Hello,

We lease spraying equipment to tea growers' co-operatives. On their terraces people still spray from backpacks, because no tractor can get in. We want to offer a remote-controlled multirotor drone that sprays crops, and would take about 100 a year.

It should carry 10 litres per flight, empty the tank in that flight and land with a fifth of the battery left. Each pass should treat a strip about 4.5 m wide. Crews turn the flow down for some chemicals, and the drops should stay the same size when they do.

Two people carry it between terraces, so keep it under 18 kg with batteries and no liquid. Stowed, it must fit a van space of 1.8 m in length, width and height. The spray outlets will brush against bushes: a 20 N sideways push on one must not bend anything.

If one motor stops, the pilot must still be able to land. If the radio link is lost, spraying must stop and the drone must come back. All power must be cut from outside, without removing covers. It works in dew and spray mist and is wiped down, not hosed.

Our growers already own chargers and packs: 6-cell lithium polymer, 22.2 V, 16 Ah, 15 C, 190 x 75 x 65 mm, 1.95 kg. Use two per flight. Their canisters have DIN 61 caps, and the tank must take the same cap. The tank must come out for filling without tools.

We can pay 6,000 euros each, without packs. We know you as a small metal and plastics workshop that does not work carbon fibre, and we can't fund injection moulds. Repairs are done in a village shed with hex keys.

Regards,
Equipment purchasing

---

**Lifting 10 litres from a 1.8 m square**

I start with mass. The packs weigh 3.9 kg and the liquid 10 kg. My budget is 13.6 kg without liquid, so 23.6 kg at take-off. We don't work carbon fibre, so the frame is aluminium, and a cautious sum of the pieces comes nearer 15.6 kg. I check the lift at that figure too: 25.6 kg, or 251 N.

Landing after a motor failure rules out four single rotors. Eight in a flat ring would survive it. Inside 1.8 m, with 40 mm between blades, that ring takes 499 mm propellers with 1.56 m² of disc. It needs eight arms and leaves only 40 mm for anything that folds up between the rotors. Four arms with a motor above and below each give 1.59 m² with 711 mm propellers, and 188 mm between neighbours. I take the four coaxial pairs. Their axes are 636 mm from the centre, which makes the machine 1,610 mm square over the blades.

Each motor gives 73 N at its peak. The lower propeller works in the wash of the upper, so I count 124 N a pair. Four pairs give 496 N, 1.98 times the heavier weight. With one motor dead, its partner's 73 N still exceeds the 63 N that this corner carries. That takes about 2.1 N m against a rating of 1.4 N m, so it is for landing only.

Hovering at 23.6 kg takes 1.2 N m per motor; at 25.6 kg it takes 1.3 N m, 7% under the rating. A 100 rpm/V winding gives 0.0955 N m/A, so 26 A gives 2.48 N m, 3% over the 2.4 N m peak before iron losses: heat and peak thrust must be measured on a stand. I buy the wound stator and magnets as a kit and turn base, bell, can and shaft here, because one motor has to run both upright and upside down. The shaft's head and a circlip take thrust one way, and a shim on the upper bearing takes it the other. Two 12 x 24 x 6 bearings carry the 73 N easily: each is rated about 1.5 kN static.

Each arm is a 7075 tube, 25 x 1. At the outer clamp the lever is 445 mm: 124 N x 445 mm / 435 mm³ = 127 MPa, a quarter of yield. Stiffness decides the size. Taken as fixed at that clamp, the tip rises about 9 mm at peak thrust; a 20 x 1 tube would rise 19 mm. The tube's 23 mm bore also carries the leads.

The arms lie in milled clamps between two 2 mm laser-cut plates, 36 mm apart. The caps are tapped right through, so the upper plate comes off while the arms stay clamped. At the tip, two milled aluminium shells grip the tube. Each holds a speed controller by its two ears, with 3 mm of air over its heat plate and openings that let the air through.

**A tank that slides out**

The tank sits below the rotors, near the centre, so the balance hardly shifts as it empties. Four 20 mm posts on a 230 mm square form a cage round it and carry the centre frame. Two 16 mm cross tubes under its tray take 220 N at full thrust. Skids, cross tubes and posts meet in three directions at each foot. A machined joint there would be dear, and a moulded one needs the tooling that we can't charge for, so I print those clamps in nylon powder and bond them in a jig.

The tank is rotomoulded HDPE with a 2.5 mm wall, since a rotomould is affordable at 100 a year. It holds about 11.7 litres up to its filler shelf, which leaves room to slosh over the rated 10. Two buckled straps and a valved quick coupling hold it. With those open, it is lifted until its 4 mm sump clears the tray, and slides out to the front. A 4 mm waist in each flank leaves 5.5 mm a side past the rail collars. The neck is the DIN 61 thread.

**Spraying clear of the rotors**

Outlets under the rotors would save two booms, but the wash would then decide where the spray goes. I put them 1,604 mm out, about 800 mm beyond the blade tips. The booms start from low side rails at 86 mm. Level booms would carry the outlets 11 mm above the ground, so they rise 9.5°, which gives 260 mm.

Pressure nozzles change their drops with the flow. A spinning disc sets drop size mainly by its speed, so each tip gets a 54 mm disc on a sealed motor. At 5,500 rpm, 7.2 g/s leaving a 27 mm radius takes 0.003 N m; the motor is rated 0.004 N m, with seal and air drag still to be measured. Nothing yet holds that speed as the flow falls; a control for it must be worked out. A diaphragm pump feeds both through 0.8 mm restrictors at 0.23 MPa, 0.86 L/min in all, so 10 litres last 11.6 minutes.

The inner boom is 14 x 2 in 7075. A 20 N sideways push gives up to 29 N m at the lock-pin hole, about 320 MPa there; with a 1 mm wall it would be about 480 MPa, close to yield. The outer boom, 12 x 1, sees 200 MPa where it leaves the coupler. Each boom swings up 70° by hand between the rotors, meets a stop pin and is locked by the same pull pin in a second hole.

**Packs, leads and stopping**

The two packs in series give 44.4 V and lie on a tray above the upper plate. An ideal rotor needs 1.8 kW to hover at 23.6 kg; at about 63% overall that is 2.84 kW, or 64 A. The peak is 8 x 26 = 208 A, against 240 A from the packs. This rail has no fuse, because a blown one would drop the machine. The series link runs through a plug outside, under the rear of the bottom plate; pulling it cuts everything. On loss of signal the flight controller stops pump and discs, then returns and lands.

The canopy is vacuum-formed ABS, 1.5 mm thick, held by four thumb screws. Hoses run down the rear posts and along the booms on cable ties. The antenna lead has slack, so the canopy lifts off before it is unplugged.

I build the cage first, then the motors in their shells and the arms. The centre frame is assembled on the bench and lowered onto the posts. Tank, booms, packs, canopy and propellers follow, and the isolator plug goes in last.

**Checking against the email**

- 10 litres: met, about 11.7 to the shelf.
- Emptying in one flight with a fifth left: to be tested. At the heavier mass the average is about 53 A, so spraying uses 10.2 Ah of the 12.8 Ah allowed. That leaves 2.6 Ah for the way out and back.
- 4.5 m strip and steady drop size: the strip is missed on paper, and nothing yet holds the discs' speed; once both are put right, they are to be tested over a crop. The discs stand 3.2 m apart and throw as far inward as outward, so the 0.65 m that reaches its edges leaves 1.9 m bare in the middle. Their number and places must be worked out from a measured throw; more discs add weight, and nearer ones meet the wash.
- Under 18 kg: met on estimate, 13.6 to 15.6 kg; to be weighed.
- Stowed within 1.8 m: met, 1,610 mm square and about 1,560 mm high with the booms up.
- 20 N at an outlet: the boom tubes hold one push, 320 MPa against a yield of about 500 MPa; how many the pin hole's edge stands must be calculated; the printed rail tees and atomiser hangers and the discs' 2 mm shafts are to be tested.
- Landing with one motor stopped: thrust is enough, 73 N for 63 N; control and the winding's heat are to be tested.
- Return on lost link: provided, to be tested. Without a satellite fix it lands on the spot; whether that will do is still to be asked.
- Power cut from outside: met with the rotors stopped. While they turn, the hand passes between blades, so the plug needs a place that is reached from beyond them.
- Dew and mist: to be tested. The motors are open for cooling, with varnished windings and no seals, and that is their weak spot. Sealed bearings and sealed phase plugs must be found before that test.
- Packs and DIN 61 cap: met in size, 153 x 190 mm of packs on a 184 x 200 mm tray; the growers must tell us which plug their packs carry.
- Tank out without tools: met.
- Repairs with hex keys: missed in part. Propellers, motors, arms, battery tray and antenna mast come off with them, and so does the cage. Loose lock nuts, hexagon pillars and a nut under the mast would each need a spanner too, so the threads sit in clinch nuts and in nuts that their seats keep from turning, and socket screws run through the tray's pillars and into the mast's foot. The lock nuts on the booms' pivots still need a spanner: how to keep them from turning, with the boom free to swing, must be worked out. The tank's coupling needs a spanner as well, a motor's circlip needs pliers, an atomiser motor's screws need a cross-head driver, and the bonded joints of cage and booms, with the lock nuts on them, don't come apart. We stock motors, tanks, booms and cages as whole spares, which cost more and which the buyer hasn't agreed to.
- 6,000 euros: not costed. Stock tube, flat laser-cut plates, printed joints and low-cost forming tools serve it, but the whole must be priced before release.

One more weak spot: with the booms spread, a sideways lean of just under 10° puts a disc on the ground. Crews must land on level spots; whether the terraces have them is a question for the buyer. Cross tubes of 500 mm would touch only at 10.5°, too late to help, so they are 640 mm long: their ends touch at 7°, with the disc still about 75 mm up, before it can catch and tip the machine with its blades running. The boom's droop takes about 20 mm of that at rest; what a hard landing takes is to be tested.

**What must be put right first**

The model that follows still has the bare middle, pivot nuts that need a spanner, discs whose speed nothing holds, a power plug that is reached between the blades, and unsealed bearings and phase plugs. It can't be released until they are put right.

design.py (build123d, millimetres) builds the pieces and their assembly, and ends with product, the parts list, where each made piece names the folder of its shop programs. Its other words: bodies: what moves as one, the first standing still; joins: how the copies of a body hold; joints: a tree, each at 0 in the pose drawn; after: joints that move first; holds_by: the pair that keeps a setting, or hand, or load; loose: taken away before the rest moves; stops: copies that meet at the end of a range; cables: drawn only; order: each copy with the way it comes from, and how far; show: about six seconds of the product at work; carries: the load of its use; yearly: how many are made in a year; spec: the ratings, loads, sizes and flows of such a product; drives: what moves each axis; tools: tool points with their payload; balances: it walks, flies, swims or balances. Part 1 of 4:

FILE: design.py
"""Crop sprayer with four coaxial rotor pairs, a dome canopy, a 10 litre tank and two atomiser booms."""

import functools
import math

from build123d import *


# ---------------------------------------------------------------- common sizes
CLEAR = {2: 2.4, 3: 3.4, 4: 4.5, 5: 5.5}  # clearance holes, by thread
PITCH = {2: 0.4, 3: 0.5, 4: 0.7, 5: 0.8}
PLATE_T = 2
TUBE_WALL = 1
EDGE = 0.5  # lead-in chamfers
PRINT_PLAY = 0.4  # of a tube in a printed sleeve
TUBE_PLAY = 0.2  # of a drawn tube in a machined bore
RIB_GRIP = 0.15  # a side, of a springy plug in a tube
PIN_PRESS = 0.02  # a dowel's seat is reamed this much under it
BOSS_D, WASHER_T = 9, 0.8  # flat seats on printed sleeves, and the captive washers and nut flanges that spread the pull of a bolt at 0.5 N m

# ---------------------------------------------------------------- cage
POST_XY, POST_D, POST_L = 115, 20, 297
BASE_D = 16  # skids, cross tubes and side rails
SKID_L, CROSS_L, RAIL_L = 430, 640, 204  # in a sideways lean the cross tubes touch the ground before a disc does
THICK_WALL = 2  # of side rail and inner boom, which take a knock on the boom's tip
SKID_Z, CROSS_Z, POST_Z, RAIL_Z = 15, 33, 47, 86
POST_LOW_BOLT, POST_HIGH_BOLT = 12, 20  # from the post's ends
BARREL_D, BARREL_TOP = 27, 71  # printed sleeves round the posts
SLEEVE_D, SLEEVE_L = 22, 36  # printed sleeves round the 16 mm tubes
TEE_H, TEE_REACH, TEE_BOLT_Y, TEE_GRIP = 26, 34, 25, 23
PINCH_Y, PINCH_GRIP, PINCH_SLIT = 19, 10, 2.5
POST_NUT, POST_NUT_SADDLE, PINCH_NUT = (10, 12, 5), 1.5, (20, 11, 4)  # tapped M4; what they lie on keeps them from turning
SOCKET_D, SOCKET_H, SOCKET_FLANGE_D, SOCKET_FLANGE_T = 24, 40, 40, 6
SOCKET_BORE, SOCKET_WAY, SOCKET_PCD = POST_D + TUBE_PLAY, 12, 33
FOOT_D, FOOT_L, FOOT_END = 2 * SKID_Z, 28, 4  # the feet keep the printed clamps 4 off the ground
TRAY_W, TRAY_L, TRAY_RIVET_X, RIVET_HOLE = 193, 250, 91, 3.3
RIVET_D, RIVET_GRIP, RIVET_HEAD, RIVET_RIM, RIVET_CROWN, RIVET_BULB, RIVET_MANDREL = 3.2, 3.3, 6.7, 0.45, 1.3, 4.6, 2  # as set
TRAY_WINDOWS, TRAY_WINDOW_Y, TRAY_WINDOW_L = [(3, 38), (57, 54)], 54, 94  # x and width; they leave a lane for the tank's sump to slide on

# ---------------------------------------------------------------- centre frame
BOTTOM_Z = POST_Z + POST_L + SOCKET_FLANGE_T
FLOOR_Z = BOTTOM_Z + PLATE_T
CLAMP_W, CLAMP_T, CLAMP_H, CLAMP_BOLT_Y = 46, 12, 18, 17.5
CLAMP_GAP = 0.1  # each half stops this short of the tube's axis, so that the bolts squeeze; they take 1.5 N m
CLAMP_R = (100, 185)  # inner and outer pair, from the centre
ARM_Z = FLOOR_Z + CLAMP_H
TOP_Z = ARM_Z + CLAMP_H
DECK_Z = TOP_Z + PLATE_T
BOTTOM_HALF, TOP_HALF, PLATE_CORNER, EAR_R = 146, 140, 36, 193
TAB_W, TAB_END, TAB_PLAY, TAB_X = 16, 151, 1, {-1: 80, 1: 40}  # the canopy stands on two tabs in front and two behind; their unlike spacing keys it
PLUG_WINDOW = (70, 30, 44)  # in the top plate over each arm's plugs: radius, length, width
SIDE_WINDOW = (55, 114, 32, 28)  # x, y, width, length; clear of the strips that tie the clamps
WALL_T, WALL_L, WALL_H, WALL_FLANGE, WALL_BEND_R, WALL_BOLT_X, WALL_BOLT_Y = 1, 190, 33, 13, 1, 70, 140
AUXILIARY_WINDOW = (56, 22, 34)  # over the pump's and atomisers' plugs: x, width, length
PILLAR_D, PILLAR_H = 8, 30
SHELF_Z = DECK_Z + PILLAR_H
SHELF_W, SHELF_L, SHELF_SLOT = 184, 200, (46, 9)
SHELF_SLOT_X, SHELF_SLOT_Y = 40, (-68, -48, -28, -8, 12, 32, 52, 72, 92)
GROMMET_X, GROMMET_HOLE, GROMMET_D, GROMMET_LIP = 92, 16, 21, 2

# ---------------------------------------------------------------- arms and pods
ARM_D, ARM_ROOT, ARM_REACH = 25, 90, 636
ARM_BORE = ARM_D + 0.02
DOWEL_D, DOWEL_L, DOWEL_HOLE = 4, 8, 4.1  # each enters one wall of the tube and leaves the bore to the leads and their plugs
DOWEL_SEAT = DOWEL_D - PIN_PRESS
POD_D, POD_H, POD_EDGE = 108, 22, 3  # one shell, with its rounded rim
POD_WALL, POD_FLOOR, POD_CORNER = 2, 2.5, 5.5
NECK_W, NECK_H, NECK_END, NECK_START, NECK_BOLT_X, NECK_BOLT_Y = 42, 18, 72, 40, 60, 16.5
RIM_BOLT_R, RIM_BOLT_ANGLE, RIM_BOSS_D, RIM_THREAD = 48.75, 50, 9, 10
POD_WINDOW_W, POD_WINDOW_H = 40, 8
AIR_HOLE_D, AIR_HOLE_R, AIR_HOLE_ANGLES = 18, 33, (50, 130, 230, 310)
LEAD_WINDOW = (33, 16, 24)  # in the pod's floor: x, length, width
PAD_W, PAD_Y, PAD_H = 12, 31, 3  # seats of the speed controller
ESC_W, ESC_L, ESC_H, ESC_EAR, ESC_BOLT_Y = 30, 62, 12, 1.5, 36.5
ESC_SEAT = POD_H - POD_FLOOR - PAD_H
ESC_LEAD_Z = -7  # of its leads and its phase socket, from the seat
ARM_L = ARM_REACH - NECK_START - ARM_ROOT

# ---------------------------------------------------------------- motor; z from its mounting face
MOTOR_D, BASE_FLANGE_D, BASE_FLANGE_T = 89, 88, 5
PILOT_D, PILOT_H, MOTOR_PCD = 28, 1.5, 38
BASE_BOSS_D, BASE_BOSS_H, TOWER_D, TOWER_H, TOWER_BORE = 46, 9, 30, 30, 21.5
BEARING_BORE, BEARING_D, BEARING_W, BEARING_RING_D = 12, 24, 6, 15.8  # 6901
BEARING_SEAT, JOURNAL_D = BEARING_D - 0.01, BEARING_BORE - 0.02  # K7 and f6: the shaft slides in, so that no press force passes the balls
BEARING_Z = (1, TOWER_H - BEARING_W)
SPOKES, SPOKE_W, VENT_CORNER = 6, 6, 3.5
BASE_VENT, BELL_VENT = (24, 41), (21, 37)  # inner and outer radius
SLOTS, STATOR_D, STATOR_Z, STATOR_H, YOKE = 36, 80, 9.5, 10, (26, 29.5)
TOOTH_W, COIL_W, COIL_R, COIL_OVER = 2.4, 5, (30, 38.5), 2.5
POLES, AIR_GAP, MAGNET_H = 42, 0.5, 12
CAN_BORE, CAN_Z, CAN_H, CAN_LEAD_IN = 86, 7, 16, 0.3
SPIGOT_H, SPIGOT_D, SPIGOT_BORE = 2.5, CAN_BORE - 0.04, 83  # the bell's spigot, bonded in the can with retaining compound
SHIM_D, SHIM_T = 18, 0.5  # picked in steps of 0.1 to take up the end play
BELL_Z = CAN_Z + CAN_H
SEAT_Z, SEAT_D = 38, 36
BELL_CROWN = [(MOTOR_D / 2, 30.5), (40, 34.5), (21, 35.5), (SEAT_D / 2, SEAT_Z)]  # r, z
BELL_CEILING_R, BELL_WALL_Z = 39.5, 28.5
SHAFT_SEAT_D, SHAFT_STEP_Z = 12.5, (31, 32)  # the bell's seat is larger than the journal, which passes its bore untouched
BELL_BORE = SHAFT_SEAT_D - 0.03  # pressed on the shaft
SHAFT_END, SHAFT_BORE, SHAFT_HEAD_D, SHAFT_HEAD_H = -1.5, 9, 15, 4
CLIP_T, GROOVE_D, GROOVE_W = 1, 11.5, 1.1  # DIN 471 for 12 mm
PROP_D, PROP_PITCH, HUB_D, HUB_H, PROP_PCD, CAP_PLATE_D = 711, 234, 38, 11, 23, 32  # 28 x 9.2 inches
BLADE = [(14, 22, 8), (28, 27, 7.5), (50, 39, 6), (85, 55, 5.5), (130, 63, 5.2), (190, 59, 4.5), (250, 49, 3.6), (305, 37, 2.7), (340, 25, 1.9), (PROP_D / 2, 9, 1)]  # radius, chord, thickness
BLADE_HEADING = (40, 10, 60, 15, 20, 45, 20, 35)  # in the floor's plane; upper and lower of each arm

# ---------------------------------------------------------------- canopy; z from its rim
CANOPY_Z, CANOPY_HALF, CANOPY_H, CANOPY_T, CANOPY_DRAFT, SKIRT_H = 348, 150, 201, 1.5, 4, 50
CROWN = [(138, 115), (121, 152), (92, 178), (50, 195)]  # half width, z
CORNER_SHARE = (0.24, 0.96)  # corner radius over half width, at the rim and at the top
NOTCH_W, NOTCH_H, NOTCH_R = 52, 54, 160
TAB_SLOT_H = FLOOR_Z - CANOPY_Z
MAST_Y, MAST_PAD_D, MAST_PAD_Z, MAST_HOLE = 92, 34, 188, 7
MAST_D, MAST_H, MAST_DISC_D, MAST_FOOT_T, MAST_TOP_T = 10, 20, 24, 4, 3
MAST_BORE, MAST_SCREWS = 6.8, (-8, 8)  # the antenna's plug passes the bore, between the foot's two screws
MAST_PIN_D, MAST_PIN_L, MAST_PIN_Y, MAST_PIN_HOLE = 2, 6, 8.5, 2.1  # one pin clocks the mast to the canopy, one the compass to the mast
MAST_PIN_Z = (0.2 - CANOPY_T, MAST_H - MAST_TOP_T)
MAST_WASHER = (9, 3.2, 0.8)  # spreads each screw's pull on the canopy
ANTENNA_D, ANTENNA_H, ANTENNA_RECESS = 50, 12, 1.5
THUMB_Z = 22

# ---------------------------------------------------------------- tank and plumbing
TANK_Z = CROSS_Z + BASE_D / 2 + PLATE_T
TANK_W, TANK_FRONT, TANK_REAR, TANK_H, TANK_SHELF_H, TANK_STEP_Y = 200, -162, 125, 251, 221, -8
TANK_CORNER, TANK_EDGE, TANK_WALL = 22, 18, 2.5
TANK_EAR_X, TANK_EAR_L, TANK_EAR_H, TANK_EAR_R, TANK_EAR_ROOT = 114, 17, 60, 6, 3  # the strap draws these two ears against the front posts
TANK_EAR_Y = -POST_XY - math.sqrt((POST_D / 2 + TANK_EAR_R) ** 2 - (POST_XY - TANK_EAR_X + TANK_EAR_R) ** 2) + TANK_EAR_R - TANK_EAR_L / 2
WAIST_Z, WAIST_DEPTH, WAIST_RAMP = (19, 64), 4, 6  # stiffens the sides, and lets the full tank pass the rail tees
FILLER_Y, FILLER_D, FILLER_H, FILLER_MOUTH, FILLER_PITCH = 67, 60, 24, 48, 6  # DIN 61 canister neck
FILLER_HOLE, FILLER_FLANGE_D, FILLER_THREAD = 54, 68, 18
SUMP_XY, SUMP_D, SUMP_FLOOR_D, SUMP_H, SUMP_PLAY = (-55, 72), 52, 36, 4, 4
STRAP_Z, STRAP_W, STRAP_T = 172, 10, 1.2
HOLD_DOWN_Y, HOLD_DOWN_W = -40, 20  # a second strap, over the tank and under the tray
OUTLET_HOLE, OUTLET_FLANGE_D, OUTLET_D, OUTLET_H, OUTLET_THREAD, OUTLET_PITCH = 18, 28, 20, 8, 13.16, 1.34  # G1/4, over the sump
NIPPLE_STUD, NIPPLE_FLATS, NIPPLE_HEX, NIPPLE_D, NIPPLE_H, NIPPLE_GROOVE = 10, 17, 5, 8, 19, (8, 10)
COUPLING_D, COUPLING_PORT_Z, COUPLING_REACH, COUPLING_LATCH = 16, 30, 20, 0.4
OUTLET_Z = TANK_Z + TANK_SHELF_H + OUTLET_H
PIPE_D, PIPE_FOOT, SUCTION_Z = 7, 51, 324
PIPE_L = OUTLET_Z - PIPE_FOOT
SUCTION_D, HOSE_D, PORT_WALL, PORT_L = 8, 6, 2.5, 10  # 8 x 6 and 6 x 4 hose, held in push-in ports
STRAINER_D, STRAINER_L, STRAINER_GRIP = 10, 18, 10
PUMP_AT = (-15, -107, 326)  # middle of its mounting flange, on the motor's axis
PUMP_HOLES = [(x, y) for x in (-19, 19) for y in (-24, 24)]
PUMP_FOOT_H, PUMP_FLANGE_T, PUMP_PORT_X, PUMP_PORT_Z, PUMP_BACK_X = 4, 4, 42, 9, -70
FILTER_XY, FILTER_L = (4, -22), 52
LUG_REACH, LUG_T = 14, 2.5  # the foot by which each fitting is screwed up to the bottom plate
HOSE_TEE_XY, HOSE_TEE_ARM = (52, -56), 18
RESTRICTOR_D, RESTRICTOR_L, RESTRICTOR_WAY, RESTRICTOR_WAY_L, ORIFICE = 6.18, 4, 3, 2, 0.8  # one in each arm of the tee meters its boom
RESTRICTOR_X = HOSE_TEE_ARM - PORT_L - RESTRICTOR_L
HOSE_X, HOSE_CLIP_Y, POST_TIES_Z = 108, -14, (150, 250)
PRESSURE_Z = PUMP_AT[2] + PUMP_PORT_Z

# ---------------------------------------------------------------- booms; u from the side rail along the boom
BOOM_RISE, BOOM_TIP_U, BOOM_FOLD = 9.5, 1510, 70
INNER_D, OUTER_D, BOOM_ROOT_U, COUPLER_U = 14, 12, 17, 605
COUPLER_D, COUPLER_L, COUPLER_WEB, COUPLER_WAY = 18, 50, 2, 8
COUPLER_BAND_D, COUPLER_BAND_L = 23, 16
FORK_W, FORK_L, FORK_SLOT, FORK_SLOT_U, FORK_BRIDGE_U, FORK_BORE = 24, 56, INNER_D + TUBE_PLAY, 11.5, 36, BASE_D + TUBE_PLAY
FORK_R, FORK_EAR_U, FORK_SLOT_R, STOP_ARM = 6, 19, 5.2, 18
PIVOT_U, LOCK_U, PIN_HOLE, BOOM_LOCK_HOLE, PLUG_L = 25, 47, 5.1, 5.4, 44
PIVOT_WASHER = (10, 5.3, 1)  # ISO 7089 M5
HANGER_D, HANGER_BACK, HANGER_BOLT_U, HANGER_SEAT = 19, 26, 17, 2
HANGER_NUT_D, HANGER_NUT_H, HANGER_NUT_FLATS = 9.6, 2.6, 5.8  # the pocket that keeps the nut from turning
STEM_D, CUP_D, CUP_BORE, CUP_TOP, CUP_BOTTOM = 9, 32, 25.2, -36, -58
CUP_EAR_Y, CUP_EAR_D, CUP_EAR_H, CUP_DRAIN = 19, 7, 8, (3, 1.5)
SPIN_SOCKET_X, SPIN_SOCKET_D, SPIN_SOCKET_Z, SPIN_PLUG_D, SPIN_PLUG = -9, 6, CUP_TOP + 8, 7.6, (4, 3, 3, 5, 2)  # the motor's sealed socket stands through the cup's roof
SPIN_MOTOR_D, SPIN_MOTOR_L, SPIN_BOLT_X, SPIN_SHAFT_D, SPIN_SHAFT_L = 24.4, 18, 8.5, 2, 10.5  # size 2418 motor
DISC_D, DISC_H, DISC_Z = 54, 12, -75
DISC_VANES, DISC_FLOOR, DISC_HUB_H, DISC_BORE = 24, 1.6, 14, 1.95
SLINGER_D, SLINGER_Z, SLINGER_T = 14, 11, 1.5  # throws off what climbs the hub
DISC_BORE_L = DISC_Z + DISC_HUB_H - CUP_BOTTOM + SPIN_SHAFT_L
JET_D, JET_L, JET_BARB_L, JET_BORE, JET_COLLAR_D, JET_COLLAR_T = 5, 12, 10, 2.5, 8, 3
JET_NECK_D, JET_RELIEF, JET_EAR_D, JET_EAR_L, INSERT_D, INSERT_L = 3.9, 1.6, 11, 10, 6, 8
JET_AIM_X, JET_TILT, JET_REACH = -11, 40, 31  # it feeds the disc beside the hub, inside the vanes
INNER_TIES_U, OUTER_TIES_U = (150, 470), (760, 1070, 1380)
HOSE_SIDE = 10.5  # the hose lies this far behind the boom's axis
INNER_L = COUPLER_U - COUPLER_WEB / 2 - BOOM_ROOT_U
OUTER_U = COUPLER_U + COUPLER_WEB / 2
OUTER_L = BOOM_TIP_U + HANGER_SEAT - OUTER_U

# ---------------------------------------------------------------- electrics
BOARD_HALF, BOARD_DIAGONAL, TONGUE_HALF, TONGUE_END, BOARD_T, STANDOFF_H, STANDOFF_D = 58, 54, 42, -124, 2, 8, 4.2
BOARD_HOLES = [(-33, 0), (33, 0), (0, 50), (-36, -97), (36, -97)]
BOARD_Z = BOTTOM_Z + STANDOFF_H
BOARD_TOP = BOARD_Z + BOARD_T
XT60 = (15.6, 8.2, 17, 12, 7.2)  # width, height, socket length, plug grip, contact pitch
XT30 = (10.2, 5.2, 14, 8, 5)
VH = (7.9, 8.5, 14, 8, 3.96)  # JST VH, 2 ways: the power module's 44.4 V plug fits none of the 12 V sockets
POLARITY = {"red": -1, "black": 1}  # across an XT or VH plug: plus on its square side, minus at its cut corners
MAIN = (30, 15, 34, 20, 13)
XH = (10, 5.8, 7, 4, 2.5)
MR30 = (13.5, 5.4, 0, 8, 3.5)
MINI = (5.8, 4, 7, 4, 1)
XT60_R, XT60_Y, XT30_X, XT30_Y, MAIN_X, MAIN_Y, CONTROL_Y = 38, 9.5, 43, 8, 17.5, -112, -62
MAIN_PIN_D, XT60_PIN_D, XT30_PIN_D, VH_PIN_D, PIN_BACK = 6, 2.7, 1.9, 1.7, 2  # a lying socket's pins stand PIN_BACK from its back
LINK_Y, LINK_LEVEL = -97, TOP_Z - 5.5  # the isolator's two leads leave the board here, and run back under the deck
ISOLATOR_XY, ISOLATOR_Z, ISOLATOR_BOLT, ISOLATOR_FLANGE_T = (42, 110), 380, 20, 5
PACK_W, PACK_L, PACK_H, PACK_Y, PACK_EDGE = 75, 190, 65, 10, 6
PACK_PAD = (58, 150, 2.5)
PACK_X, PAD_Z = (PACK_W + PACK_PAD[2]) / 2, SHELF_Z + PLATE_T  # a third pad stands between the packs
PACK_Z = PAD_Z + PACK_PAD[2]
PACK_STRAP_Y, PACK_STRAP_W = (-30, 36), 20
DAMPER_XY, DAMPER_H, DAMPER_HOLE, DAMPER_PLATE = (27, 36), 8, 6, (66, 84)
FC_W, FC_L, FC_H = 42, 62, 16
FC_Z = DECK_Z + DAMPER_H + PLATE_T
MODULE_X, MODULE_W, MODULE_L, MODULE_H, MODULE_LEAD_X = 114, 30, 46, 14, 82
ANTENNA_SOCKET_Y = 118
DECK_GROMMETS = [(0, CONTROL_Y), (MODULE_LEAD_X, -XT30_Y)]

MIN = (Align.CENTER, Align.CENTER, Align.MIN)
MAX = (Align.CENTER, Align.CENTER, Align.MAX)
ALONG_X, ALONG_Y, FLIP = Rot(0, 90, 0), Rot(-90, 0, 0), Rot(180, 0, 0)  # each turns +z that way
DIAGONALS = [Rot(0, 0, 45 + 90 * k) for k in range(4)]
SIDES = [Rot(0, 0, 90 * k) for k in range(4)]
CORNERS = [(1, 1), (-1, 1), (-1, -1), (1, -1)]


def polar(r, angle):
    return r * math.cos(math.radians(angle)), r * math.sin(math.radians(angle))


def circle_of(d, count, start=0):
    return [polar(d / 2, start + 360 * k / count) for k in range(count)]


CLAMP_BOLTS = [(turn * Pos(r, y)).position for turn in DIAGONALS for r in CLAMP_R for y in (-CLAMP_BOLT_Y, CLAMP_BOLT_Y)]
ON_PILLAR = [p.length < sum(CLAMP_R) / 2 and abs(p.X) > abs(p.Y) for p in CLAMP_BOLTS]
PILLAR_XY = [(p.X, p.Y) for p, pillar in zip(CLAMP_BOLTS, ON_PILLAR) if pillar]
SOCKET_BOLTS = [(x * POST_XY + u, y * POST_XY + v) for x, y in CORNERS for u, v in circle_of(SOCKET_PCD, 4)]
WALL_BOLTS = [(turn * Pos(x, WALL_BOLT_Y)).position for turn in SIDES for x in (-WALL_BOLT_X, WALL_BOLT_X)]
PUMP_BOLTS = [(PUMP_AT[0] + x, PUMP_AT[1] + y) for x, y in PUMP_HOLES]
ISOLATOR_BOLTS = [(ISOLATOR_XY[0], ISOLATOR_XY[1] + s * ISOLATOR_BOLT) for s in (1, -1)]
TABS = [(s * x, end * TAB_END) for end, x in TAB_X.items() for s in (-1, 1)]
XT60_SEATS = [turn * Pos(XT60_R, y) for turn in DIAGONALS for y in (XT60_Y, -XT60_Y)]  # upper and lower motor of each arm
*XT30_SEATS, VH_SEAT = [turn * Pos(XT30_X, y) for turn, y in ((SIDES[0], XT30_Y), (SIDES[2], XT30_Y), (SIDES[2], -XT30_Y), (SIDES[0], -XT30_Y))]  # right disc, pump, left disc, power module
FITTINGS = [Pos(*FILTER_XY, SUCTION_Z), Pos(*HOSE_TEE_XY, PRESSURE_Z), *(Pos(s * HOSE_X, HOSE_CLIP_Y, PRESSURE_Z) * Rot(0, 0, -90 * s) for s in (1, -1))]  # filter, tee, clips
LUG_BOLTS = [(fitting * Pos(0, LUG_REACH)).position for fitting in FITTINGS]
DAMPER_PLACES = [(x * DAMPER_XY[0], y * DAMPER_XY[1]) for x, y in CORNERS]
TRAY_RIVETS = [(x * TRAY_RIVET_X, y * POST_XY) for x, y in CORNERS]
FOLD_LOCK = Vector(PIVOT_U, 0) + polar(LOCK_U - PIVOT_U, BOOM_FOLD)  # where the lock pin holds the folded boom
FOLD_STOP = Vector(PIVOT_U, 0) + polar(STOP_ARM, BOOM_FOLD) + polar((INNER_D + DOWEL_D) / 2, BOOM_FOLD + 90)  # the pin that it meets there
JET = Pos(JET_AIM_X, 0, DISC_Z + DISC_FLOOR) * Rot(0, -JET_TILT, 0) * Pos(0, 0, JET_REACH)  # its seat on the hanger


# ---------------------------------------------------------------- shared sketches
def section(points):
    """A closed outline of (r, z) points, ready to revolve about z."""
    with BuildSketch(Plane.XZ) as outline:
        with BuildLine():
            Polyline(*points, close=True)
        make_face()
    return outline.sketch


def wrapped(circles, grow=0):
    """All that a taut band encloses round circles (x, y, r), listed anticlockwise."""
    corners = []
    for (x0, y0, r0), (x1, y1, r1) in zip(circles, circles[1:] + circles[:1]):
        out = math.degrees(math.atan2(y1 - y0, x1 - x0) - math.acos((r0 - r1) / math.hypot(x1 - x0, y1 - y0)))
        corners.append((Vector(x0, y0) + polar(r0 + grow, out), Vector(x1, y1) + polar(r1 + grow, out)))
    with BuildSketch() as inside:
        with BuildLine():
            for (start, end), (following, _) in zip(corners, corners[1:] + corners[:1]):
                Line(start, end)
                TangentArc(end, following, tangent=end - start)
        make_face()
    return inside.sketch


def vents(radii):
    """The windows between the spokes of a motor's base or bell; one is centred on +x."""
    with BuildSketch() as windows:
        Circle(radii[1])
        Circle(radii[0], mode=Mode.SUBTRACT)
        with PolarLocations(sum(radii) / 2, SPOKES, start_angle=180 / SPOKES):
            Rectangle(radii[1], SPOKE_W, mode=Mode.SUBTRACT)
        fillet(windows.vertices(), VENT_CORNER)
    return windows.sketch


def plate_outline(half):
    with BuildSketch() as outline:
        RectangleRounded(2 * half, 2 * half, PLATE_CORNER)
        with Locations(DIAGONALS[:2]):
            RectangleRounded(2 * EAR_R, CLAMP_W + 2, 3)  # an ear under each outer clamp
    return outline.sketch


# ---------------------------------------------------------------- tubes: diameter, length, cross holes (z, diameter, heading)
TUBES = {
    "arm": (ARM_D, ARM_L, [(CLAMP_R[0] - ARM_ROOT, DOWEL_HOLE, 0), (ARM_REACH - NECK_BOLT_X - ARM_ROOT, DOWEL_HOLE, 0)]),
    "post": (POST_D, POST_L, [(POST_LOW_BOLT, CLEAR[4], 90), (POST_L - POST_HIGH_BOLT, CLEAR[4], 0)]),
    "skid": (BASE_D, SKID_L, [(SKID_L / 2 + y, CLEAR[4], 0) for y in (-POST_XY, POST_XY)]),
    "cross": (BASE_D, CROSS_L, [(CROSS_L / 2 + s * x, d, way) for s in (-1, 1) for x, d, way in ((POST_XY, CLEAR[4], 90), (TRAY_RIVET_X, RIVET_HOLE, 0))]),
    "rail": (BASE_D, RAIL_L, [(RAIL_L / 2, CLEAR[4], 90 - BOOM_RISE), *((RAIL_L / 2 + s * (POST_XY - TEE_BOLT_Y), CLEAR[4], 90) for s in (-1, 1))]),
    "inner": (INNER_D, INNER_L, [(PIVOT_U - BOOM_ROOT_U, PIN_HOLE, 90), (LOCK_U - BOOM_ROOT_U, BOOM_LOCK_HOLE, 90)]),
    "outer": (OUTER_D, OUTER_L, [(BOOM_TIP_U - HANGER_BOLT_U - OUTER_U, CLEAR[3], 0)]),
}


def drilled_tube(d, length, holes, wall=TUBE_WALL):
    with BuildPart() as tube:
        with BuildSketch():
            Circle(d / 2)
            Circle(d / 2 - wall, mode=Mode.SUBTRACT)
        extrude(amount=length)
        for z, hole, heading in holes:
            with Locations(Pos(0, 0, z) * Rot(0, 0, heading) * ALONG_X):
                Cylinder(hole / 2, 2 * d, mode=Mode.SUBTRACT)
    return tube.part


def make_arm_tube():
    return drilled_tube(*TUBES["arm"])


def make_post():
    return drilled_tube(*TUBES["post"])


def make_skid():
    return drilled_tube(*TUBES["skid"])


def make_cross_tube():
    return drilled_tube(*TUBES["cross"])


def make_side_rail():
    return drilled_tube(*TUBES["rail"], THICK_WALL)


def make_inner_boom():
    return drilled_tube(*TUBES["inner"], THICK_WALL)


def make_outer_boom():
    return drilled_tube(*TUBES["outer"])


# ---------------------------------------------------------------- cage
def make_foot_clamp():
    """Joins a post, a cross tube and a skid; z = 0 is the floor."""
    bottom = SKID_Z - BOSS_D / 2 - 2
    bolts = [Pos(0, 0, SKID_Z) * ALONG_X, Pos(0, 0, CROSS_Z) * ALONG_Y, Pos(0, 0, POST_Z + POST_LOW_BOLT) * ALONG_Y]
    sleeves = [Pos(0, 0, SKID_Z) * ALONG_Y, Pos(0, 0, CROSS_Z) * ALONG_X]
    with BuildPart() as clamp:
        with Locations((0, 0, bottom)):
            Cylinder(BARREL_D / 2 - EDGE, BARREL_TOP - bottom, align=MIN)
        chamfer(clamp.edges().filter_by(GeomType.CIRCLE), 1)
        with Locations(sleeves):
            Cylinder(SLEEVE_D / 2, SLEEVE_L)
        with Locations(bolts):
            Cylinder(BOSS_D / 2, BARREL_D)
            Cylinder(CLEAR[4] / 2, BARREL_D, mode=Mode.SUBTRACT)
        with Locations(sleeves):
            Cylinder((BASE_D + PRINT_PLAY) / 2, SLEEVE_L, mode=Mode.SUBTRACT)
        with Locations((0, 0, POST_Z)):
            Cylinder((POST_D + PRINT_PLAY) / 2, BARREL_TOP, align=MIN, mode=Mode.SUBTRACT)
        mouths = [e for e in clamp.edges().filter_by(GeomType.CIRCLE) if e.is_closed and BASE_D < 2 * e.radius < POST_D + 1 and abs(e.arc_center.Z - POST_Z) > 1]
        chamfer(mouths, EDGE)
    return clamp.part


def make_rail_tee():
    """A slit collar on the post, with a socket for the side rail toward +y."""
    with BuildPart() as tee:
        with BuildSketch():
            Circle(BARREL_D / 2)
            with Locations((0, -PINCH_Y + 2)):
                RectangleRounded(PINCH_GRIP, 15, 1)
        extrude(amount=TEE_H / 2, both=True)
        with Locations(ALONG_Y):
            Cylinder(SLEEVE_D / 2, TEE_REACH, align=MIN)
        with Locations((0, TEE_BOLT_Y)):
            Cylinder(BOSS_D / 2, TEE_GRIP)
            Cylinder(CLEAR[4] / 2, TEE_GRIP, mode=Mode.SUBTRACT)
        with Locations(Pos(0, POST_XY - RAIL_L / 2) * ALONG_Y):
            Cylinder((BASE_D + PRINT_PLAY) / 2, TEE_REACH, align=MIN, mode=Mode.SUBTRACT)
        Cylinder(POST_D / 2 + 0.05, TEE_H, mode=Mode.SUBTRACT)
        chamfer([e for e in tee.edges().filter_by(GeomType.CIRCLE) if e.is_closed and BASE_D < 2 * e.radius < POST_D + 1 and abs(e.arc_center.Y - POST_XY + RAIL_L / 2) > 1], EDGE)
        with Locations((0, -PINCH_Y)):
            Box(PINCH_SLIT, 2 * PINCH_Y, TEE_H, mode=Mode.SUBTRACT)
            Cylinder(CLEAR[4] / 2, PINCH_GRIP, rotation=(0, 90, 0), mode=Mode.SUBTRACT)
    return tee.part


def make_post_socket():
    """The flange lies on z = 0 and the barrel rises from it; it hangs upside down under the bottom plate."""
    r, bore = SOCKET_D / 2, SOCKET_BORE / 2
    with BuildPart() as socket:
        revolve(section([(SOCKET_WAY / 2, 0), (SOCKET_FLANGE_D / 2, 0), (SOCKET_FLANGE_D / 2, SOCKET_FLANGE_T - EDGE), (SOCKET_FLANGE_D / 2 - EDGE, SOCKET_FLANGE_T),
                         (r, SOCKET_FLANGE_T), (r, SOCKET_H - EDGE), (r - EDGE, SOCKET_H), (bore + EDGE, SOCKET_H), (bore, SOCKET_H - EDGE),
                         (bore, SOCKET_FLANGE_T), (SOCKET_WAY / 2, SOCKET_FLANGE_T)]))
        with Locations(circle_of(SOCKET_PCD, 4)):
            Cylinder(3 / 2, SOCKET_FLANGE_T, align=MIN, mode=Mode.SUBTRACT)  # M3
        with Locations(Pos(0, 0, SOCKET_FLANGE_T + POST_HIGH_BOLT) * ALONG_X):
            Cylinder(CLEAR[4] / 2, 2 * SOCKET_D, mode=Mode.SUBTRACT)
    return socket.part


def make_post_nut():
    """A saddle, tapped M4 and hollowed along x: it lies on the socket's barrel and can't turn there."""
    with BuildPart() as nut:
        with Locations((0, 0, -POST_NUT_SADDLE)):
            Box(POST_NUT[0], POST_NUT[1], POST_NUT[2] + POST_NUT_SADDLE, align=MIN)
        with Locations(Pos(0, 0, -SOCKET_D / 2) * ALONG_X):
            Cylinder(SOCKET_D / 2, SOCKET_D, mode=Mode.SUBTRACT)
        Cylinder(4 / 2, 4 * POST_NUT[2], mode=Mode.SUBTRACT)  # M4
    return nut.part


def make_pinch_nut():
    """A strip that the tee's collar, close beside it, keeps from turning."""
    with BuildPart() as nut:
        Box(*PINCH_NUT, align=MIN)
        Cylinder(4 / 2, PINCH_NUT[2], align=MIN, mode=Mode.SUBTRACT)  # M4
    return nut.part


def make_tank_tray():
    with BuildPart() as tray:
        with BuildSketch():
            RectangleRounded(TRAY_W, TRAY_L, 4)
            for x, width in TRAY_WINDOWS:
                with Locations((x, -TRAY_WINDOW_Y), (x, TRAY_WINDOW_Y)):
                    RectangleRounded(width, TRAY_WINDOW_L, 10, mode=Mode.SUBTRACT)
            with Locations(SUMP_XY):
                Circle(SUMP_D / 2 + SUMP_PLAY, mode=Mode.SUBTRACT)  # the sump hangs free: the posts locate the tank
            with Locations(TRAY_RIVETS):
                Circle(RIVET_HOLE / 2, mode=Mode.SUBTRACT)
        extrude(amount=PLATE_T)
    return tray.part


# ---------------------------------------------------------------- centre frame
def make_bottom_plate():
    with BuildPart() as plate:
        with BuildSketch():
            add(plate_outline(BOTTOM_HALF))
            with Locations([(x, y - math.copysign(TAB_W / 2, y)) for x, y in TABS]):
                RectangleRounded(TAB_W, TAB_W, 2)
            add(Pos(*ISOLATOR_XY) * Rot(0, 0, 90) * keyed(MAIN, -0.4), mode=Mode.SUBTRACT)
            for places, d in ((CLAMP_BOLTS, CLEAR[4]), (SOCKET_BOLTS + WALL_BOLTS + ISOLATOR_BOLTS, CLEAR[3]),
                              (BOARD_HOLES + PUMP_BOLTS + LUG_BOLTS, STANDOFF_D), ([(-GROMMET_X, 0), (GROMMET_X, 0)], GROMMET_HOLE)):
                with Locations(places):
                    Circle(d / 2, mode=Mode.SUBTRACT)
        extrude(amount=PLATE_T)
    return plate.part


def make_top_plate():
    with BuildPart() as plate:
        with BuildSketch():
            add(plate_outline(TOP_HALF))
            with PolarLocations(PLUG_WINDOW[0], 4, start_angle=45):
                RectangleRounded(*PLUG_WINDOW[1:], 6, mode=Mode.SUBTRACT)
            with Locations([turn * Pos(x, SIDE_WINDOW[1]) for turn in SIDES for x in (-SIDE_WINDOW[0], SIDE_WINDOW[0])]):
                RectangleRounded(*SIDE_WINDOW[2:], 12, mode=Mode.SUBTRACT)
            with Locations((AUXILIARY_WINDOW[0], 0), (-AUXILIARY_WINDOW[0], 0)):
                RectangleRounded(*AUXILIARY_WINDOW[1:], 6, mode=Mode.SUBTRACT)
            with Locations((0, MAIN_Y)):
                RectangleRounded(2 * MAIN_X + MAIN[0] + 4, MAIN[1] + 4, 2, mode=Mode.SUBTRACT)  # battery sockets
            for places, d in ((CLAMP_BOLTS, CLEAR[4]), (DAMPER_PLACES, DAMPER_HOLE), (DECK_GROMMETS, GROMMET_HOLE), ([(0, 0)], FC_W)):
                with Locations(places):
                    Circle(d / 2, mode=Mode.SUBTRACT)
        extrude(amount=PLATE_T)
    return plate.part


def make_splash_wall():
    """z = 0 is the flange's underside and y = 0 the outer corner; the wall leans in with the canopy's skirt."""
    lean = math.tan(math.radians(CANOPY_DRAFT))
    with BuildPart() as wall:
        with BuildSketch(Plane.YZ) as profile:
            top, across = Vector(polar(WALL_H, 90 + CANOPY_DRAFT)), Vector(polar(WALL_T, 180 + CANOPY_DRAFT))
            inner = Vector(-WALL_T * (lean + math.hypot(1, lean)), WALL_T)
            with BuildLine():
                Polyline((-WALL_FLANGE, 0), (0, 0), top, top + across, inner, (-WALL_FLANGE, WALL_T), close=True)
            make_face()
            fillet(profile.vertices().sort_by_distance((0, 0, 0))[0], WALL_BEND_R + WALL_T)
            fillet(profile.vertices().sort_by_distance(inner)[0], WALL_BEND_R)
        extrude(amount=WALL_L / 2, both=True)
        with Locations([(x, WALL_BOLT_Y - WALL_Y) for x in (-WALL_BOLT_X, WALL_BOLT_X)]):
            Cylinder(STANDOFF_D / 2, 2 * WALL_T, mode=Mode.SUBTRACT)  # for the flange's clinch nuts
        with Locations(WALL_NUT):
            Cylinder(STANDOFF_D / 2, 4 * WALL_T, mode=Mode.SUBTRACT)  # for the clinch nut
    return wall.part


WALL_Y = CANOPY_HALF - (FLOOR_Z - CANOPY_Z) * math.tan(math.radians(CANOPY_DRAFT)) - CANOPY_T / math.cos(math.radians(CANOPY_DRAFT)) - 0.03
WALL_NUT_UP = CANOPY_Z + THUMB_Z - FLOOR_Z  # along the wall
WALL_NUT = Rot(CANOPY_DRAFT, 0, 0) * Pos(0, 0, WALL_NUT_UP) * ALONG_Y  # on the wall's outer face, z outward


def clamp_outline():
    with BuildSketch() as outline:
        with Locations((0, CLAMP_GAP)):
            Rectangle(CLAMP_W, CLAMP_H - CLAMP_GAP, align=(Align.CENTER, Align.MIN))
        Circle(ARM_BORE / 2, mode=Mode.SUBTRACT)
        chamfer(outline.vertices(), EDGE)
    return outline.sketch


def clamp_half(bolt_hole, *more_holes):
    """The tube runs along z and the bolts along y; the bore's edges are eased, so that they don't bite into the tube."""
    with BuildPart() as clamp:
        extrude(clamp_outline(), amount=CLAMP_T / 2, both=True)
        with Locations([side * Pos(0, 0, CLAMP_T / 2) for side in (Pos(), FLIP)]):
            Cone(ARM_BORE / 2, ARM_BORE / 2 + EDGE, EDGE, align=MAX, mode=Mode.SUBTRACT)
        for x, d in ((-CLAMP_BOLT_Y, bolt_hole), (CLAMP_BOLT_Y, bolt_hole), *more_holes):
            with Locations(Pos(x, 0) * ALONG_Y):
                Cylinder(d / 2, CLAMP_H, align=MIN, mode=Mode.SUBTRACT)
    return clamp.part


def make_arm_clamp():
    return clamp_half(CLEAR[4], (0, DOWEL_SEAT))


def make_clamp_cap():
    """Tapped M4 right through, for the clamp bolts below and the deck screws above: the deck comes off and the arms stay clamped."""
    return clamp_half(4)


def make_battery_tray():
    with BuildPart() as tray:
        with BuildSketch():
            with Locations((0, PACK_Y)):
                RectangleRounded(SHELF_W, SHELF_L, 10)
            with Locations([(x, y) for x in (-SHELF_SLOT_X, SHELF_SLOT_X) for y in SHELF_SLOT_Y]):
                SlotOverall(*SHELF_SLOT, mode=Mode.SUBTRACT)
            with Locations([(s * (PACK_X + PACK_W / 2 + 1), y) for s in (-1, 1) for y in PACK_STRAP_Y]):
                SlotOverall(PACK_STRAP_W + 5, 3, rotation=90, mode=Mode.SUBTRACT)
            with Locations(PILLAR_XY):
                Circle(CLEAR[4] / 2, mode=Mode.SUBTRACT)
        extrude(amount=PLATE_T)
    return tray.part


def make_damper_plate():
    with BuildPart() as plate:
        with BuildSketch():
            RectangleRounded(*DAMPER_PLATE, 6)
            RectangleRounded(FC_W - 16, FC_L - 16, 5, mode=Mode.SUBTRACT)
            with Locations(DAMPER_PLACES):
                Circle(DAMPER_HOLE / 2, mode=Mode.SUBTRACT)
        extrude(amount=PLATE_T)
    return plate.part


def board_outline():
    with BuildSketch() as outline:
        Rectangle(2 * BOARD_HALF, 2 * BOARD_HALF)
        Rectangle(2 * BOARD_DIAGONAL, 2 * BOARD_DIAGONAL, rotation=45, mode=Mode.INTERSECT)
        Rectangle(2 * TONGUE_HALF, -TONGUE_END, align=(Align.CENTER, Align.MAX))
        fillet(outline.vertices(), 2)
    return outline.sketch


def make_distribution_board():
    with BuildPart() as board:
        extrude(board_outline(), amount=BOARD_T)
        with Locations(BOARD_HOLES):
            Cylinder(3.2 / 2, BOARD_T, align=MIN, mode=Mode.SUBTRACT)
        with Locations([(x + pole * MAIN[4] / 2, y) for x, y in ((MAIN_X, MAIN_Y), (-MAIN_X, MAIN_Y), (0, LINK_Y)) for pole in (1, -1)]):
            Cylinder(MAIN_PIN_D / 2, BOARD_T, align=MIN, mode=Mode.SUBTRACT)
        for seats, size, d in ((XT60_SEATS, XT60, XT60_PIN_D), (XT30_SEATS, XT30, XT30_PIN_D), ([VH_SEAT], VH, VH_PIN_D)):
            with Locations([seat * Pos(PIN_BACK, pole * size[4] / 2) for seat in seats for pole in (1, -1)]):
                Cylinder(d / 2, BOARD_T, align=MIN, mode=Mode.SUBTRACT)
    return board.part


# ---------------------------------------------------------------- canopy
@functools.cache
def dome(inset):
    """The canopy's body, inset from its outer face, with the pad for the antenna mast."""
    up = Vector(polar(1, 90 + CANOPY_DRAFT))
    with BuildLine() as profile:
        skirt = Line((CANOPY_HALF, 0), Vector(CANOPY_HALF, 0) + up * SKIRT_H)
        Spline(skirt @ 1, *CROWN, (0, CANOPY_H), tangents=(up, (-1, 0)))
    line, count = profile.wire(), 22
    with BuildPart() as body:
        for k in range(count):
            share = 0.975 * k / (count - 1)
            at, way = line @ share, line % share
            corner = at.X * (CORNER_SHARE[0] + (CORNER_SHARE[1] - CORNER_SHARE[0]) * share**1.3)
            across, rise = (inset * way.Y, inset * way.X) if k else (inset / way.Y, 0)
            with BuildSketch(Plane.XY.offset(at.Y + rise)):
                RectangleRounded(2 * (at.X - across), 2 * (at.X - across), corner - across)
        loft()
        r, top, deep = MAST_PAD_D / 2 - inset, MAST_PAD_Z - inset, 36
        with BuildPart(Plane.XY.shift_origin((0, MAST_Y, 0))) as pad:
            with Locations((0, 0, top)):
                Cone(r + deep * math.tan(math.radians(10)), r, deep, align=MAX)
            fillet(pad.edges().sort_by(Axis.Z)[-1], 4 - inset)
    return body.part


def thumb_screw_places():
    """On the canopy's outer face, z outward, in the canopy's coordinates."""
    return [turn * Pos(0, WALL_Y, FLOOR_Z - CANOPY_Z) * WALL_NUT * Pos(0, 0, CANOPY_T + 0.03) for turn in SIDES]


def make_canopy():
    with BuildPart() as canopy:
        add(dome(0))
        add(dome(CANOPY_T), mode=Mode.SUBTRACT)
        with Locations([turn * Pos(NOTCH_R, 0, NOTCH_H) for turn in DIAGONALS]):
            Box(NOTCH_R, NOTCH_W, 2 * NOTCH_H, align=(Align.MIN, Align.CENTER, Align.MAX), mode=Mode.SUBTRACT)
        with Locations(TABS):
            Box(TAB_W + TAB_PLAY, TAB_W, 2 * TAB_SLOT_H, mode=Mode.SUBTRACT)
        with Locations(thumb_screw_places()):
            Cylinder(CLEAR[4] / 2, 6 * CANOPY_T, mode=Mode.SUBTRACT)
        for x, y, d in ((0, 0, MAST_HOLE), (0, MAST_PIN_Y, MAST_PIN_HOLE), *((x, 0, CLEAR[3]) for x in MAST_SCREWS)):
            with Locations((x, MAST_Y + y, MAST_PAD_Z)):
                Cylinder(d / 2, 6 * CANOPY_T, mode=Mode.SUBTRACT)
    return canopy.part


def make_antenna_mast():
    """Hollow, for the antenna's lead; two screws from inside the canopy hold its foot."""
    r, disc, neck = MAST_D / 2, MAST_DISC_D / 2, MAST_H - MAST_TOP_T
    with BuildPart() as mast:
        revolve(section([(MAST_BORE / 2, 0), (disc, 0), (disc, MAST_FOOT_T), (r, MAST_FOOT_T), (r, neck), (disc, neck), (disc, MAST_H), (MAST_BORE / 2, MAST_H)]))
        with Locations([(x, 0) for x in MAST_SCREWS]):
            Cylinder(3 / 2, MAST_FOOT_T, align=MIN, mode=Mode.SUBTRACT)  # M3
        with Locations((0, MAST_PIN_Y)):
            Cylinder((MAST_PIN_D - PIN_PRESS) / 2, MAST_H, align=MIN, mode=Mode.SUBTRACT)
    return mast.part


# ---------------------------------------------------------------- pod
RIM_BOLTS = [polar(RIM_BOLT_R, RIM_BOLT_ANGLE), polar(RIM_BOLT_R, -RIM_BOLT_ANGLE)]  # tapped, clear
NECK_BOLTS = [(-NECK_BOLT_X, NECK_BOLT_Y), (-NECK_BOLT_X, -NECK_BOLT_Y)]  # tapped, clear
ESC_BOLTS = [(0, ESC_BOLT_Y), (0, -ESC_BOLT_Y)]
AIR_HOLES = [polar(AIR_HOLE_R, angle) for angle in AIR_HOLE_ANGLES]


def pod_outline():
    with BuildSketch() as outline:
        Circle(POD_D / 2)
        Rectangle(NECK_END, NECK_W, align=(Align.MAX, Align.CENTER))
        fillet(outline.vertices().group_by(Axis.X)[1], POD_CORNER + 1)
        fillet(outline.vertices().group_by(Axis.X)[0], 2)
    return outline.sketch


def pod_room(pads):
    """The pocket's outline, above the speed controller's pads or beside them."""
    with BuildSketch() as room:
        Circle(POD_D / 2 - POD_WALL)
        with Locations((-NECK_START, 0)):
            Rectangle(NECK_END, NECK_W, align=(Align.MAX, Align.CENTER), mode=Mode.SUBTRACT)
        with Locations(RIM_BOLTS):
            Circle(RIM_BOSS_D / 2, mode=Mode.SUBTRACT)
        if pads:
            with PolarLocations(PAD_Y + POD_D / 4, 2, start_angle=90):
                SlotOverall(POD_D / 2, PAD_W, mode=Mode.SUBTRACT)
        offset(amount=-POD_CORNER)
        offset(amount=POD_CORNER)  # leaves the cutter's radius in every corner
    return room.sketch


def lead_window():
    with BuildSketch() as window:
        with Locations((LEAD_WINDOW[0], 0)):
            RectangleRounded(*LEAD_WINDOW[1:], POD_CORNER)
    return window.sketch


def make_pod_shell():
    """Two of these, face to face, clamp the arm, which comes in along -x; the motor sits on top."""
    with BuildPart() as shell:
        with Locations((0, 0, CLAMP_GAP)):
            Cylinder(POD_D / 2, POD_H - CLAMP_GAP, align=MIN)
        fillet(shell.edges().sort_by(Axis.Z)[-1], POD_EDGE)
        extrude(Pos(0, 0, CLAMP_GAP) * pod_outline(), amount=NECK_H - CLAMP_GAP)
        extrude(pod_room(False), amount=ESC_SEAT, mode=Mode.SUBTRACT)
        extrude(pod_room(True), amount=POD_H - POD_FLOOR, mode=Mode.SUBTRACT)
        with PolarLocations(POD_D / 2, 3, -90, 270):
            Box(8 * POD_WALL, POD_WINDOW_W, POD_WINDOW_H, align=MIN, mode=Mode.SUBTRACT)
        extrude(lead_window(), amount=POD_H, mode=Mode.SUBTRACT)
        r = ARM_BORE / 2
        with Locations(Pos(-NECK_END, 0) * ALONG_X):
            Cylinder(r, NECK_END - NECK_START + 1, align=MIN, mode=Mode.SUBTRACT)
            Cone(r + EDGE, r, EDGE, align=MIN, mode=Mode.SUBTRACT)
        for places, d, depth in (([(0, 0)], PILOT_D + 0.1, POD_H), (AIR_HOLES, AIR_HOLE_D, POD_H), (circle_of(MOTOR_PCD, 4, 45), CLEAR[4], POD_H),
                                 (ESC_BOLTS, 3, POD_H), (RIM_BOLTS[:1], 3, RIM_THREAD), (RIM_BOLTS[:1], 3 - PITCH[3], RIM_THREAD + 3), (RIM_BOLTS[1:], CLEAR[3], POD_H),
                                 (NECK_BOLTS[:1], 4, NECK_H), (NECK_BOLTS[1:], CLEAR[4], NECK_H), ([(-NECK_BOLT_X, 0)], DOWEL_SEAT, NECK_H)):
            with Locations(places):
                Cylinder(d / 2, depth, align=MIN, mode=Mode.SUBTRACT)
    return shell.part


# ---------------------------------------------------------------- motor
def make_motor_base():
    flange, tower, seat, boss = BASE_FLANGE_D / 2, TOWER_D / 2, BEARING_SEAT / 2, BASE_BOSS_D / 2
    low, high = BEARING_Z[0] + BEARING_W, BEARING_Z[1]  # shoulders of the two bearings
    with BuildPart() as base:
        revolve(section([(seat + EDGE, -PILOT_H), (PILOT_D / 2 - EDGE, -PILOT_H), (PILOT_D / 2, EDGE - PILOT_H), (PILOT_D / 2, 0), (flange - 1, 0), (flange, 1),
                         (flange, BASE_FLANGE_T), (boss, BASE_FLANGE_T), (boss, BASE_BOSS_H), (tower, BASE_BOSS_H), (tower, TOWER_H - EDGE), (tower - EDGE, TOWER_H),
                         (seat + EDGE, TOWER_H), (seat, TOWER_H - EDGE), (seat, high), (TOWER_BORE / 2, high), (TOWER_BORE / 2, low), (seat, low), (seat, EDGE - PILOT_H)]))
        extrude(vents(BASE_VENT), amount=BASE_FLANGE_T, mode=Mode.SUBTRACT)
        with Locations(circle_of(MOTOR_PCD, 4, 45)):
            Cylinder(4 / 2, BASE_BOSS_H, align=MIN, mode=Mode.SUBTRACT)  # M4
    return base.part


def make_motor_bell():
    """With can and magnets bonded on, each bell is balanced to G6.3 with putty under its crown."""
    spigot, ceiling, lip, bore = SPIGOT_D / 2, TOWER_H + SHIM_T, BELL_Z - SPIGOT_H, BELL_BORE / 2
    with BuildPart() as bell:
        revolve(section([(bore, ceiling), (BELL_CEILING_R, ceiling), (SPIGOT_BORE / 2, BELL_WALL_Z), (SPIGOT_BORE / 2, lip), (spigot - EDGE, lip), (spigot, lip + EDGE),
                         (spigot, BELL_Z), (MOTOR_D / 2, BELL_Z), *BELL_CROWN, (bore + EDGE, SEAT_Z), (bore, SEAT_Z - EDGE)]))
        extrude(vents(BELL_VENT), amount=SEAT_Z, mode=Mode.SUBTRACT)
        with Locations(circle_of(PROP_PCD, 4)):
            Cylinder(3 / 2, SEAT_Z, align=MIN, mode=Mode.SUBTRACT)  # M3
    return bell.part


def make_motor_can():
    """The magnets' steel return ring."""
    with BuildPart() as can:
        with BuildSketch(Plane.XY.offset(CAN_Z)):
            Circle(MOTOR_D / 2)
            Circle(CAN_BORE / 2, mode=Mode.SUBTRACT)
        extrude(amount=CAN_H)
        chamfer(can.edges().filter_by(GeomType.CIRCLE).group_by(Axis.Z)[-1], CAN_LEAD_IN)
    return can.part


def make_motor_shaft():
    """Its head holds the bell down and centres the propeller; the circlip holds the other way."""
    r, seat, head, top, groove = JOURNAL_D / 2, SHAFT_SEAT_D / 2, SHAFT_HEAD_D / 2, SEAT_Z + SHAFT_HEAD_H, BEARING_Z[0]
    with BuildPart() as shaft:
        revolve(section([(SHAFT_BORE / 2, SHAFT_END), (r - EDGE, SHAFT_END), (r, SHAFT_END + EDGE), (r, groove - GROOVE_W), (GROOVE_D / 2, groove - GROOVE_W),
                         (GROOVE_D / 2, groove), (r, groove), (r, SHAFT_STEP_Z[0]), (seat, SHAFT_STEP_Z[1]), (seat, SEAT_Z),
                         (head, SEAT_Z), (head, top - EDGE), (head - EDGE, top), (SHAFT_BORE / 2, top)]))
    return shaft.part


def make_cap_plate():
    with BuildPart() as cap:
        with BuildSketch():
            Circle(CAP_PLATE_D / 2)
            Circle(SHAFT_BORE / 2, mode=Mode.SUBTRACT)
            with Locations(circle_of(PROP_PCD, 4)):
                Circle(CLEAR[3] / 2, mode=Mode.SUBTRACT)
        extrude(amount=PLATE_T)
    return cap.part


def make_stator_core():
    """Bought wound: a laminated stack on a light spider that is bonded to the base's tower."""
    hub = TOWER_D / 2 + 0.02
    with BuildPart() as core:
        with BuildSketch(Plane.XY.offset(STATOR_Z)):
            Circle(YOKE[1])
            with PolarLocations((YOKE[0] + STATOR_D / 2) / 2, SLOTS):
                Rectangle(STATOR_D / 2 - YOKE[0] - 1, TOOTH_W)
            with PolarLocations(STATOR_D / 2 - 0.6, SLOTS):
                Rectangle(1, COIL_W + 0.4)
            Circle(YOKE[0], mode=Mode.SUBTRACT)
            with PolarLocations((hub + YOKE[0]) / 2 + 1, SPOKES, start_angle=180 / SPOKES):
                Rectangle(YOKE[0] - hub, 3)
        extrude(amount=STATOR_H)
        with BuildSketch(Plane.XY.offset(BASE_BOSS_H)):
            Circle(hub + 2)
            Circle(hub, mode=Mode.SUBTRACT)
        extrude(amount=STATOR_Z + STATOR_H - BASE_BOSS_H)
    return core.part

def make_stator_winding():
    with BuildPart() as winding:
        with BuildSketch(Plane.YZ.offset(COIL_R[0])):
            with Locations((0, STATOR_Z + STATOR_H / 2)):
                SlotOverall(STATOR_H + 2 * COIL_OVER, COIL_W, rotation=90)
                Rectangle(TOOTH_W, STATOR_H, mode=Mode.SUBTRACT)
        one = extrude(amount=COIL_R[1] - COIL_R[0], mode=Mode.PRIVATE)
        with PolarLocations(0, SLOTS):
            add(one)
        with BuildSketch(Plane.XY.offset(STATOR_Z - COIL_OVER + 0.5)):
            Circle(COIL_R[0] + 1)
            Circle(COIL_R[0] - 1, mode=Mode.SUBTRACT)
        extrude(amount=1.5)  # the wires from coil to coil
    return winding.part


def make_magnet_ring():
    """The magnets in their toothed spacer, bonded in the can against the bell's spigot."""
    inside = STATOR_D / 2 + AIR_GAP
    with BuildPart() as ring:
        with BuildSketch(Plane.XY.offset(BELL_Z - SPIGOT_H - MAGNET_H)):
            Circle(CAN_BORE / 2 - 0.02)
            Circle(inside, mode=Mode.SUBTRACT)
            with PolarLocations(inside, POLES):
                Rectangle(3, 1.2, mode=Mode.SUBTRACT)
        extrude(amount=MAGNET_H)
    return ring.part


def propeller(hand):
    """hand 1 lifts when it turns anticlockwise, seen from above."""
    with BuildPart() as blade:
        for r, chord, thick in BLADE:
            angle = min(math.degrees(math.atan(PROP_PITCH / (2 * math.pi * r))), 0.36 * (r - BLADE[0][0]), 19)
            arch = 0.03 * chord * (r > HUB_D)
            with BuildSketch(Plane.YZ.offset(r)):
                with BuildLine(Rot(0, 0, hand * angle)):
                    stations = [(0.5, 0.04), (0.42, 0.68), (0.2, 1), (-0.15, 0.75), (-0.5, 0.12)]  # along the chord, share of the thickness
                    faces = [[(hand * chord * s, arch * (1 - 4 * s * s) + side * thick * t / 2) for s, t in stations] for side in (1, -1)]
                    Spline(*faces[0])
                    Spline(*faces[1])
                    Line(faces[0][0], faces[1][0])
                    Line(faces[0][-1], faces[1][-1])
                make_face()
        loft()
    with BuildPart() as prop:
        Cylinder(HUB_D / 2, HUB_H, rotation=(0, 0, 90))
        with PolarLocations(0, 2):
            add(blade.part)
        Cylinder(SHAFT_HEAD_D / 2 + 0.05, HUB_H, mode=Mode.SUBTRACT)
        with Locations(circle_of(PROP_PCD, 4)):
            Cylinder(3.2 / 2, HUB_H, mode=Mode.SUBTRACT)
    return prop.part


def make_ccw_propeller():
    return propeller(1)


def make_cw_propeller():
    return propeller(-1)


# ---------------------------------------------------------------- tank
@functools.cache
def tank_body(inset):
    """The tank's closed body, inset from its outer face; z = 0 is the face that stands on the tray."""
    step_foot = TANK_STEP_Y + TANK_H - TANK_SHELF_H
    with BuildPart() as body:
        with BuildSketch(Plane.YZ) as side:
            with BuildLine():
                Polyline((TANK_FRONT, 0), (TANK_REAR, 0), (TANK_REAR, TANK_SHELF_H), (step_foot, TANK_SHELF_H), (TANK_STEP_Y, TANK_H), (TANK_FRONT, TANK_H), close=True)
            make_face()
            fillet(side.vertices(), TANK_CORNER)
            if inset:
                offset(amount=-inset, mode=Mode.REPLACE)
        extrude(amount=TANK_W / 2 - inset, both=True)
        fillet([e for face in body.faces().filter_by(Axis.X) for e in face.edges()], TANK_EDGE - inset)
        flank = TANK_W / 2 - inset
        with BuildPart(Plane.XY.shift_origin((0, TANK_EAR_Y, 0))) as ears:
            with Locations((0, 0, STRAP_Z - TANK_Z)):
                Box(2 * (TANK_EAR_X - inset), TANK_EAR_L - 2 * inset, TANK_EAR_H - 2 * inset)
            fillet(ears.edges(), TANK_EAR_R - inset)
        fillet([e for face in body.faces().filter_by(Axis.X) for wire in face.inner_wires() for e in wire.edges()], TANK_EAR_ROOT + inset)
        wider = inset * math.tan(math.atan2(WAIST_DEPTH, WAIST_RAMP) / 2)
        low, high = WAIST_Z[0] - wider, WAIST_Z[1] + wider
        waist = section([(flank, low), (flank, high), (flank - WAIST_DEPTH, high - WAIST_RAMP), (flank - WAIST_DEPTH, low + WAIST_RAMP)])
        for turn in SIDES[::2]:
            extrude(turn * waist, amount=TANK_REAR - TANK_FRONT, both=True, mode=Mode.SUBTRACT)
        slant = inset * math.tan(math.atan2(SUMP_H, (SUMP_D - SUMP_FLOOR_D) / 2) / 2)
        with Locations((*SUMP_XY, inset)):
            Cone(SUMP_FLOOR_D / 2 - slant, SUMP_D / 2 - slant, SUMP_H, align=MAX)
    return body.part


def make_tank():
    with BuildPart() as tank:
        add(tank_body(0))
        add(tank_body(TANK_WALL), mode=Mode.SUBTRACT)
        for at, d in (((0, FILLER_Y, TANK_SHELF_H), FILLER_HOLE), ((*SUMP_XY, TANK_SHELF_H), OUTLET_HOLE)):
            with Locations(at):
                Cylinder(d / 2, 4 * TANK_WALL, mode=Mode.SUBTRACT)
    return tank.part


def make_suction_pipe():
    return drilled_tube(PIPE_D, PIPE_L, [])


def make_restrictor():
    """The pump's pressure ends at its orifice, so that the boom's hose runs open; z = 0 lies on the tee's shoulder."""
    r, way = RESTRICTOR_D / 2, RESTRICTOR_WAY / 2
    with BuildPart() as restrictor:
        revolve(section([(way, 0), (r - EDGE, 0), (r, EDGE), (r, RESTRICTOR_L), (ORIFICE / 2, RESTRICTOR_L), (ORIFICE / 2, RESTRICTOR_WAY_L + 0.4), (way, RESTRICTOR_WAY_L)]))
    return restrictor.part
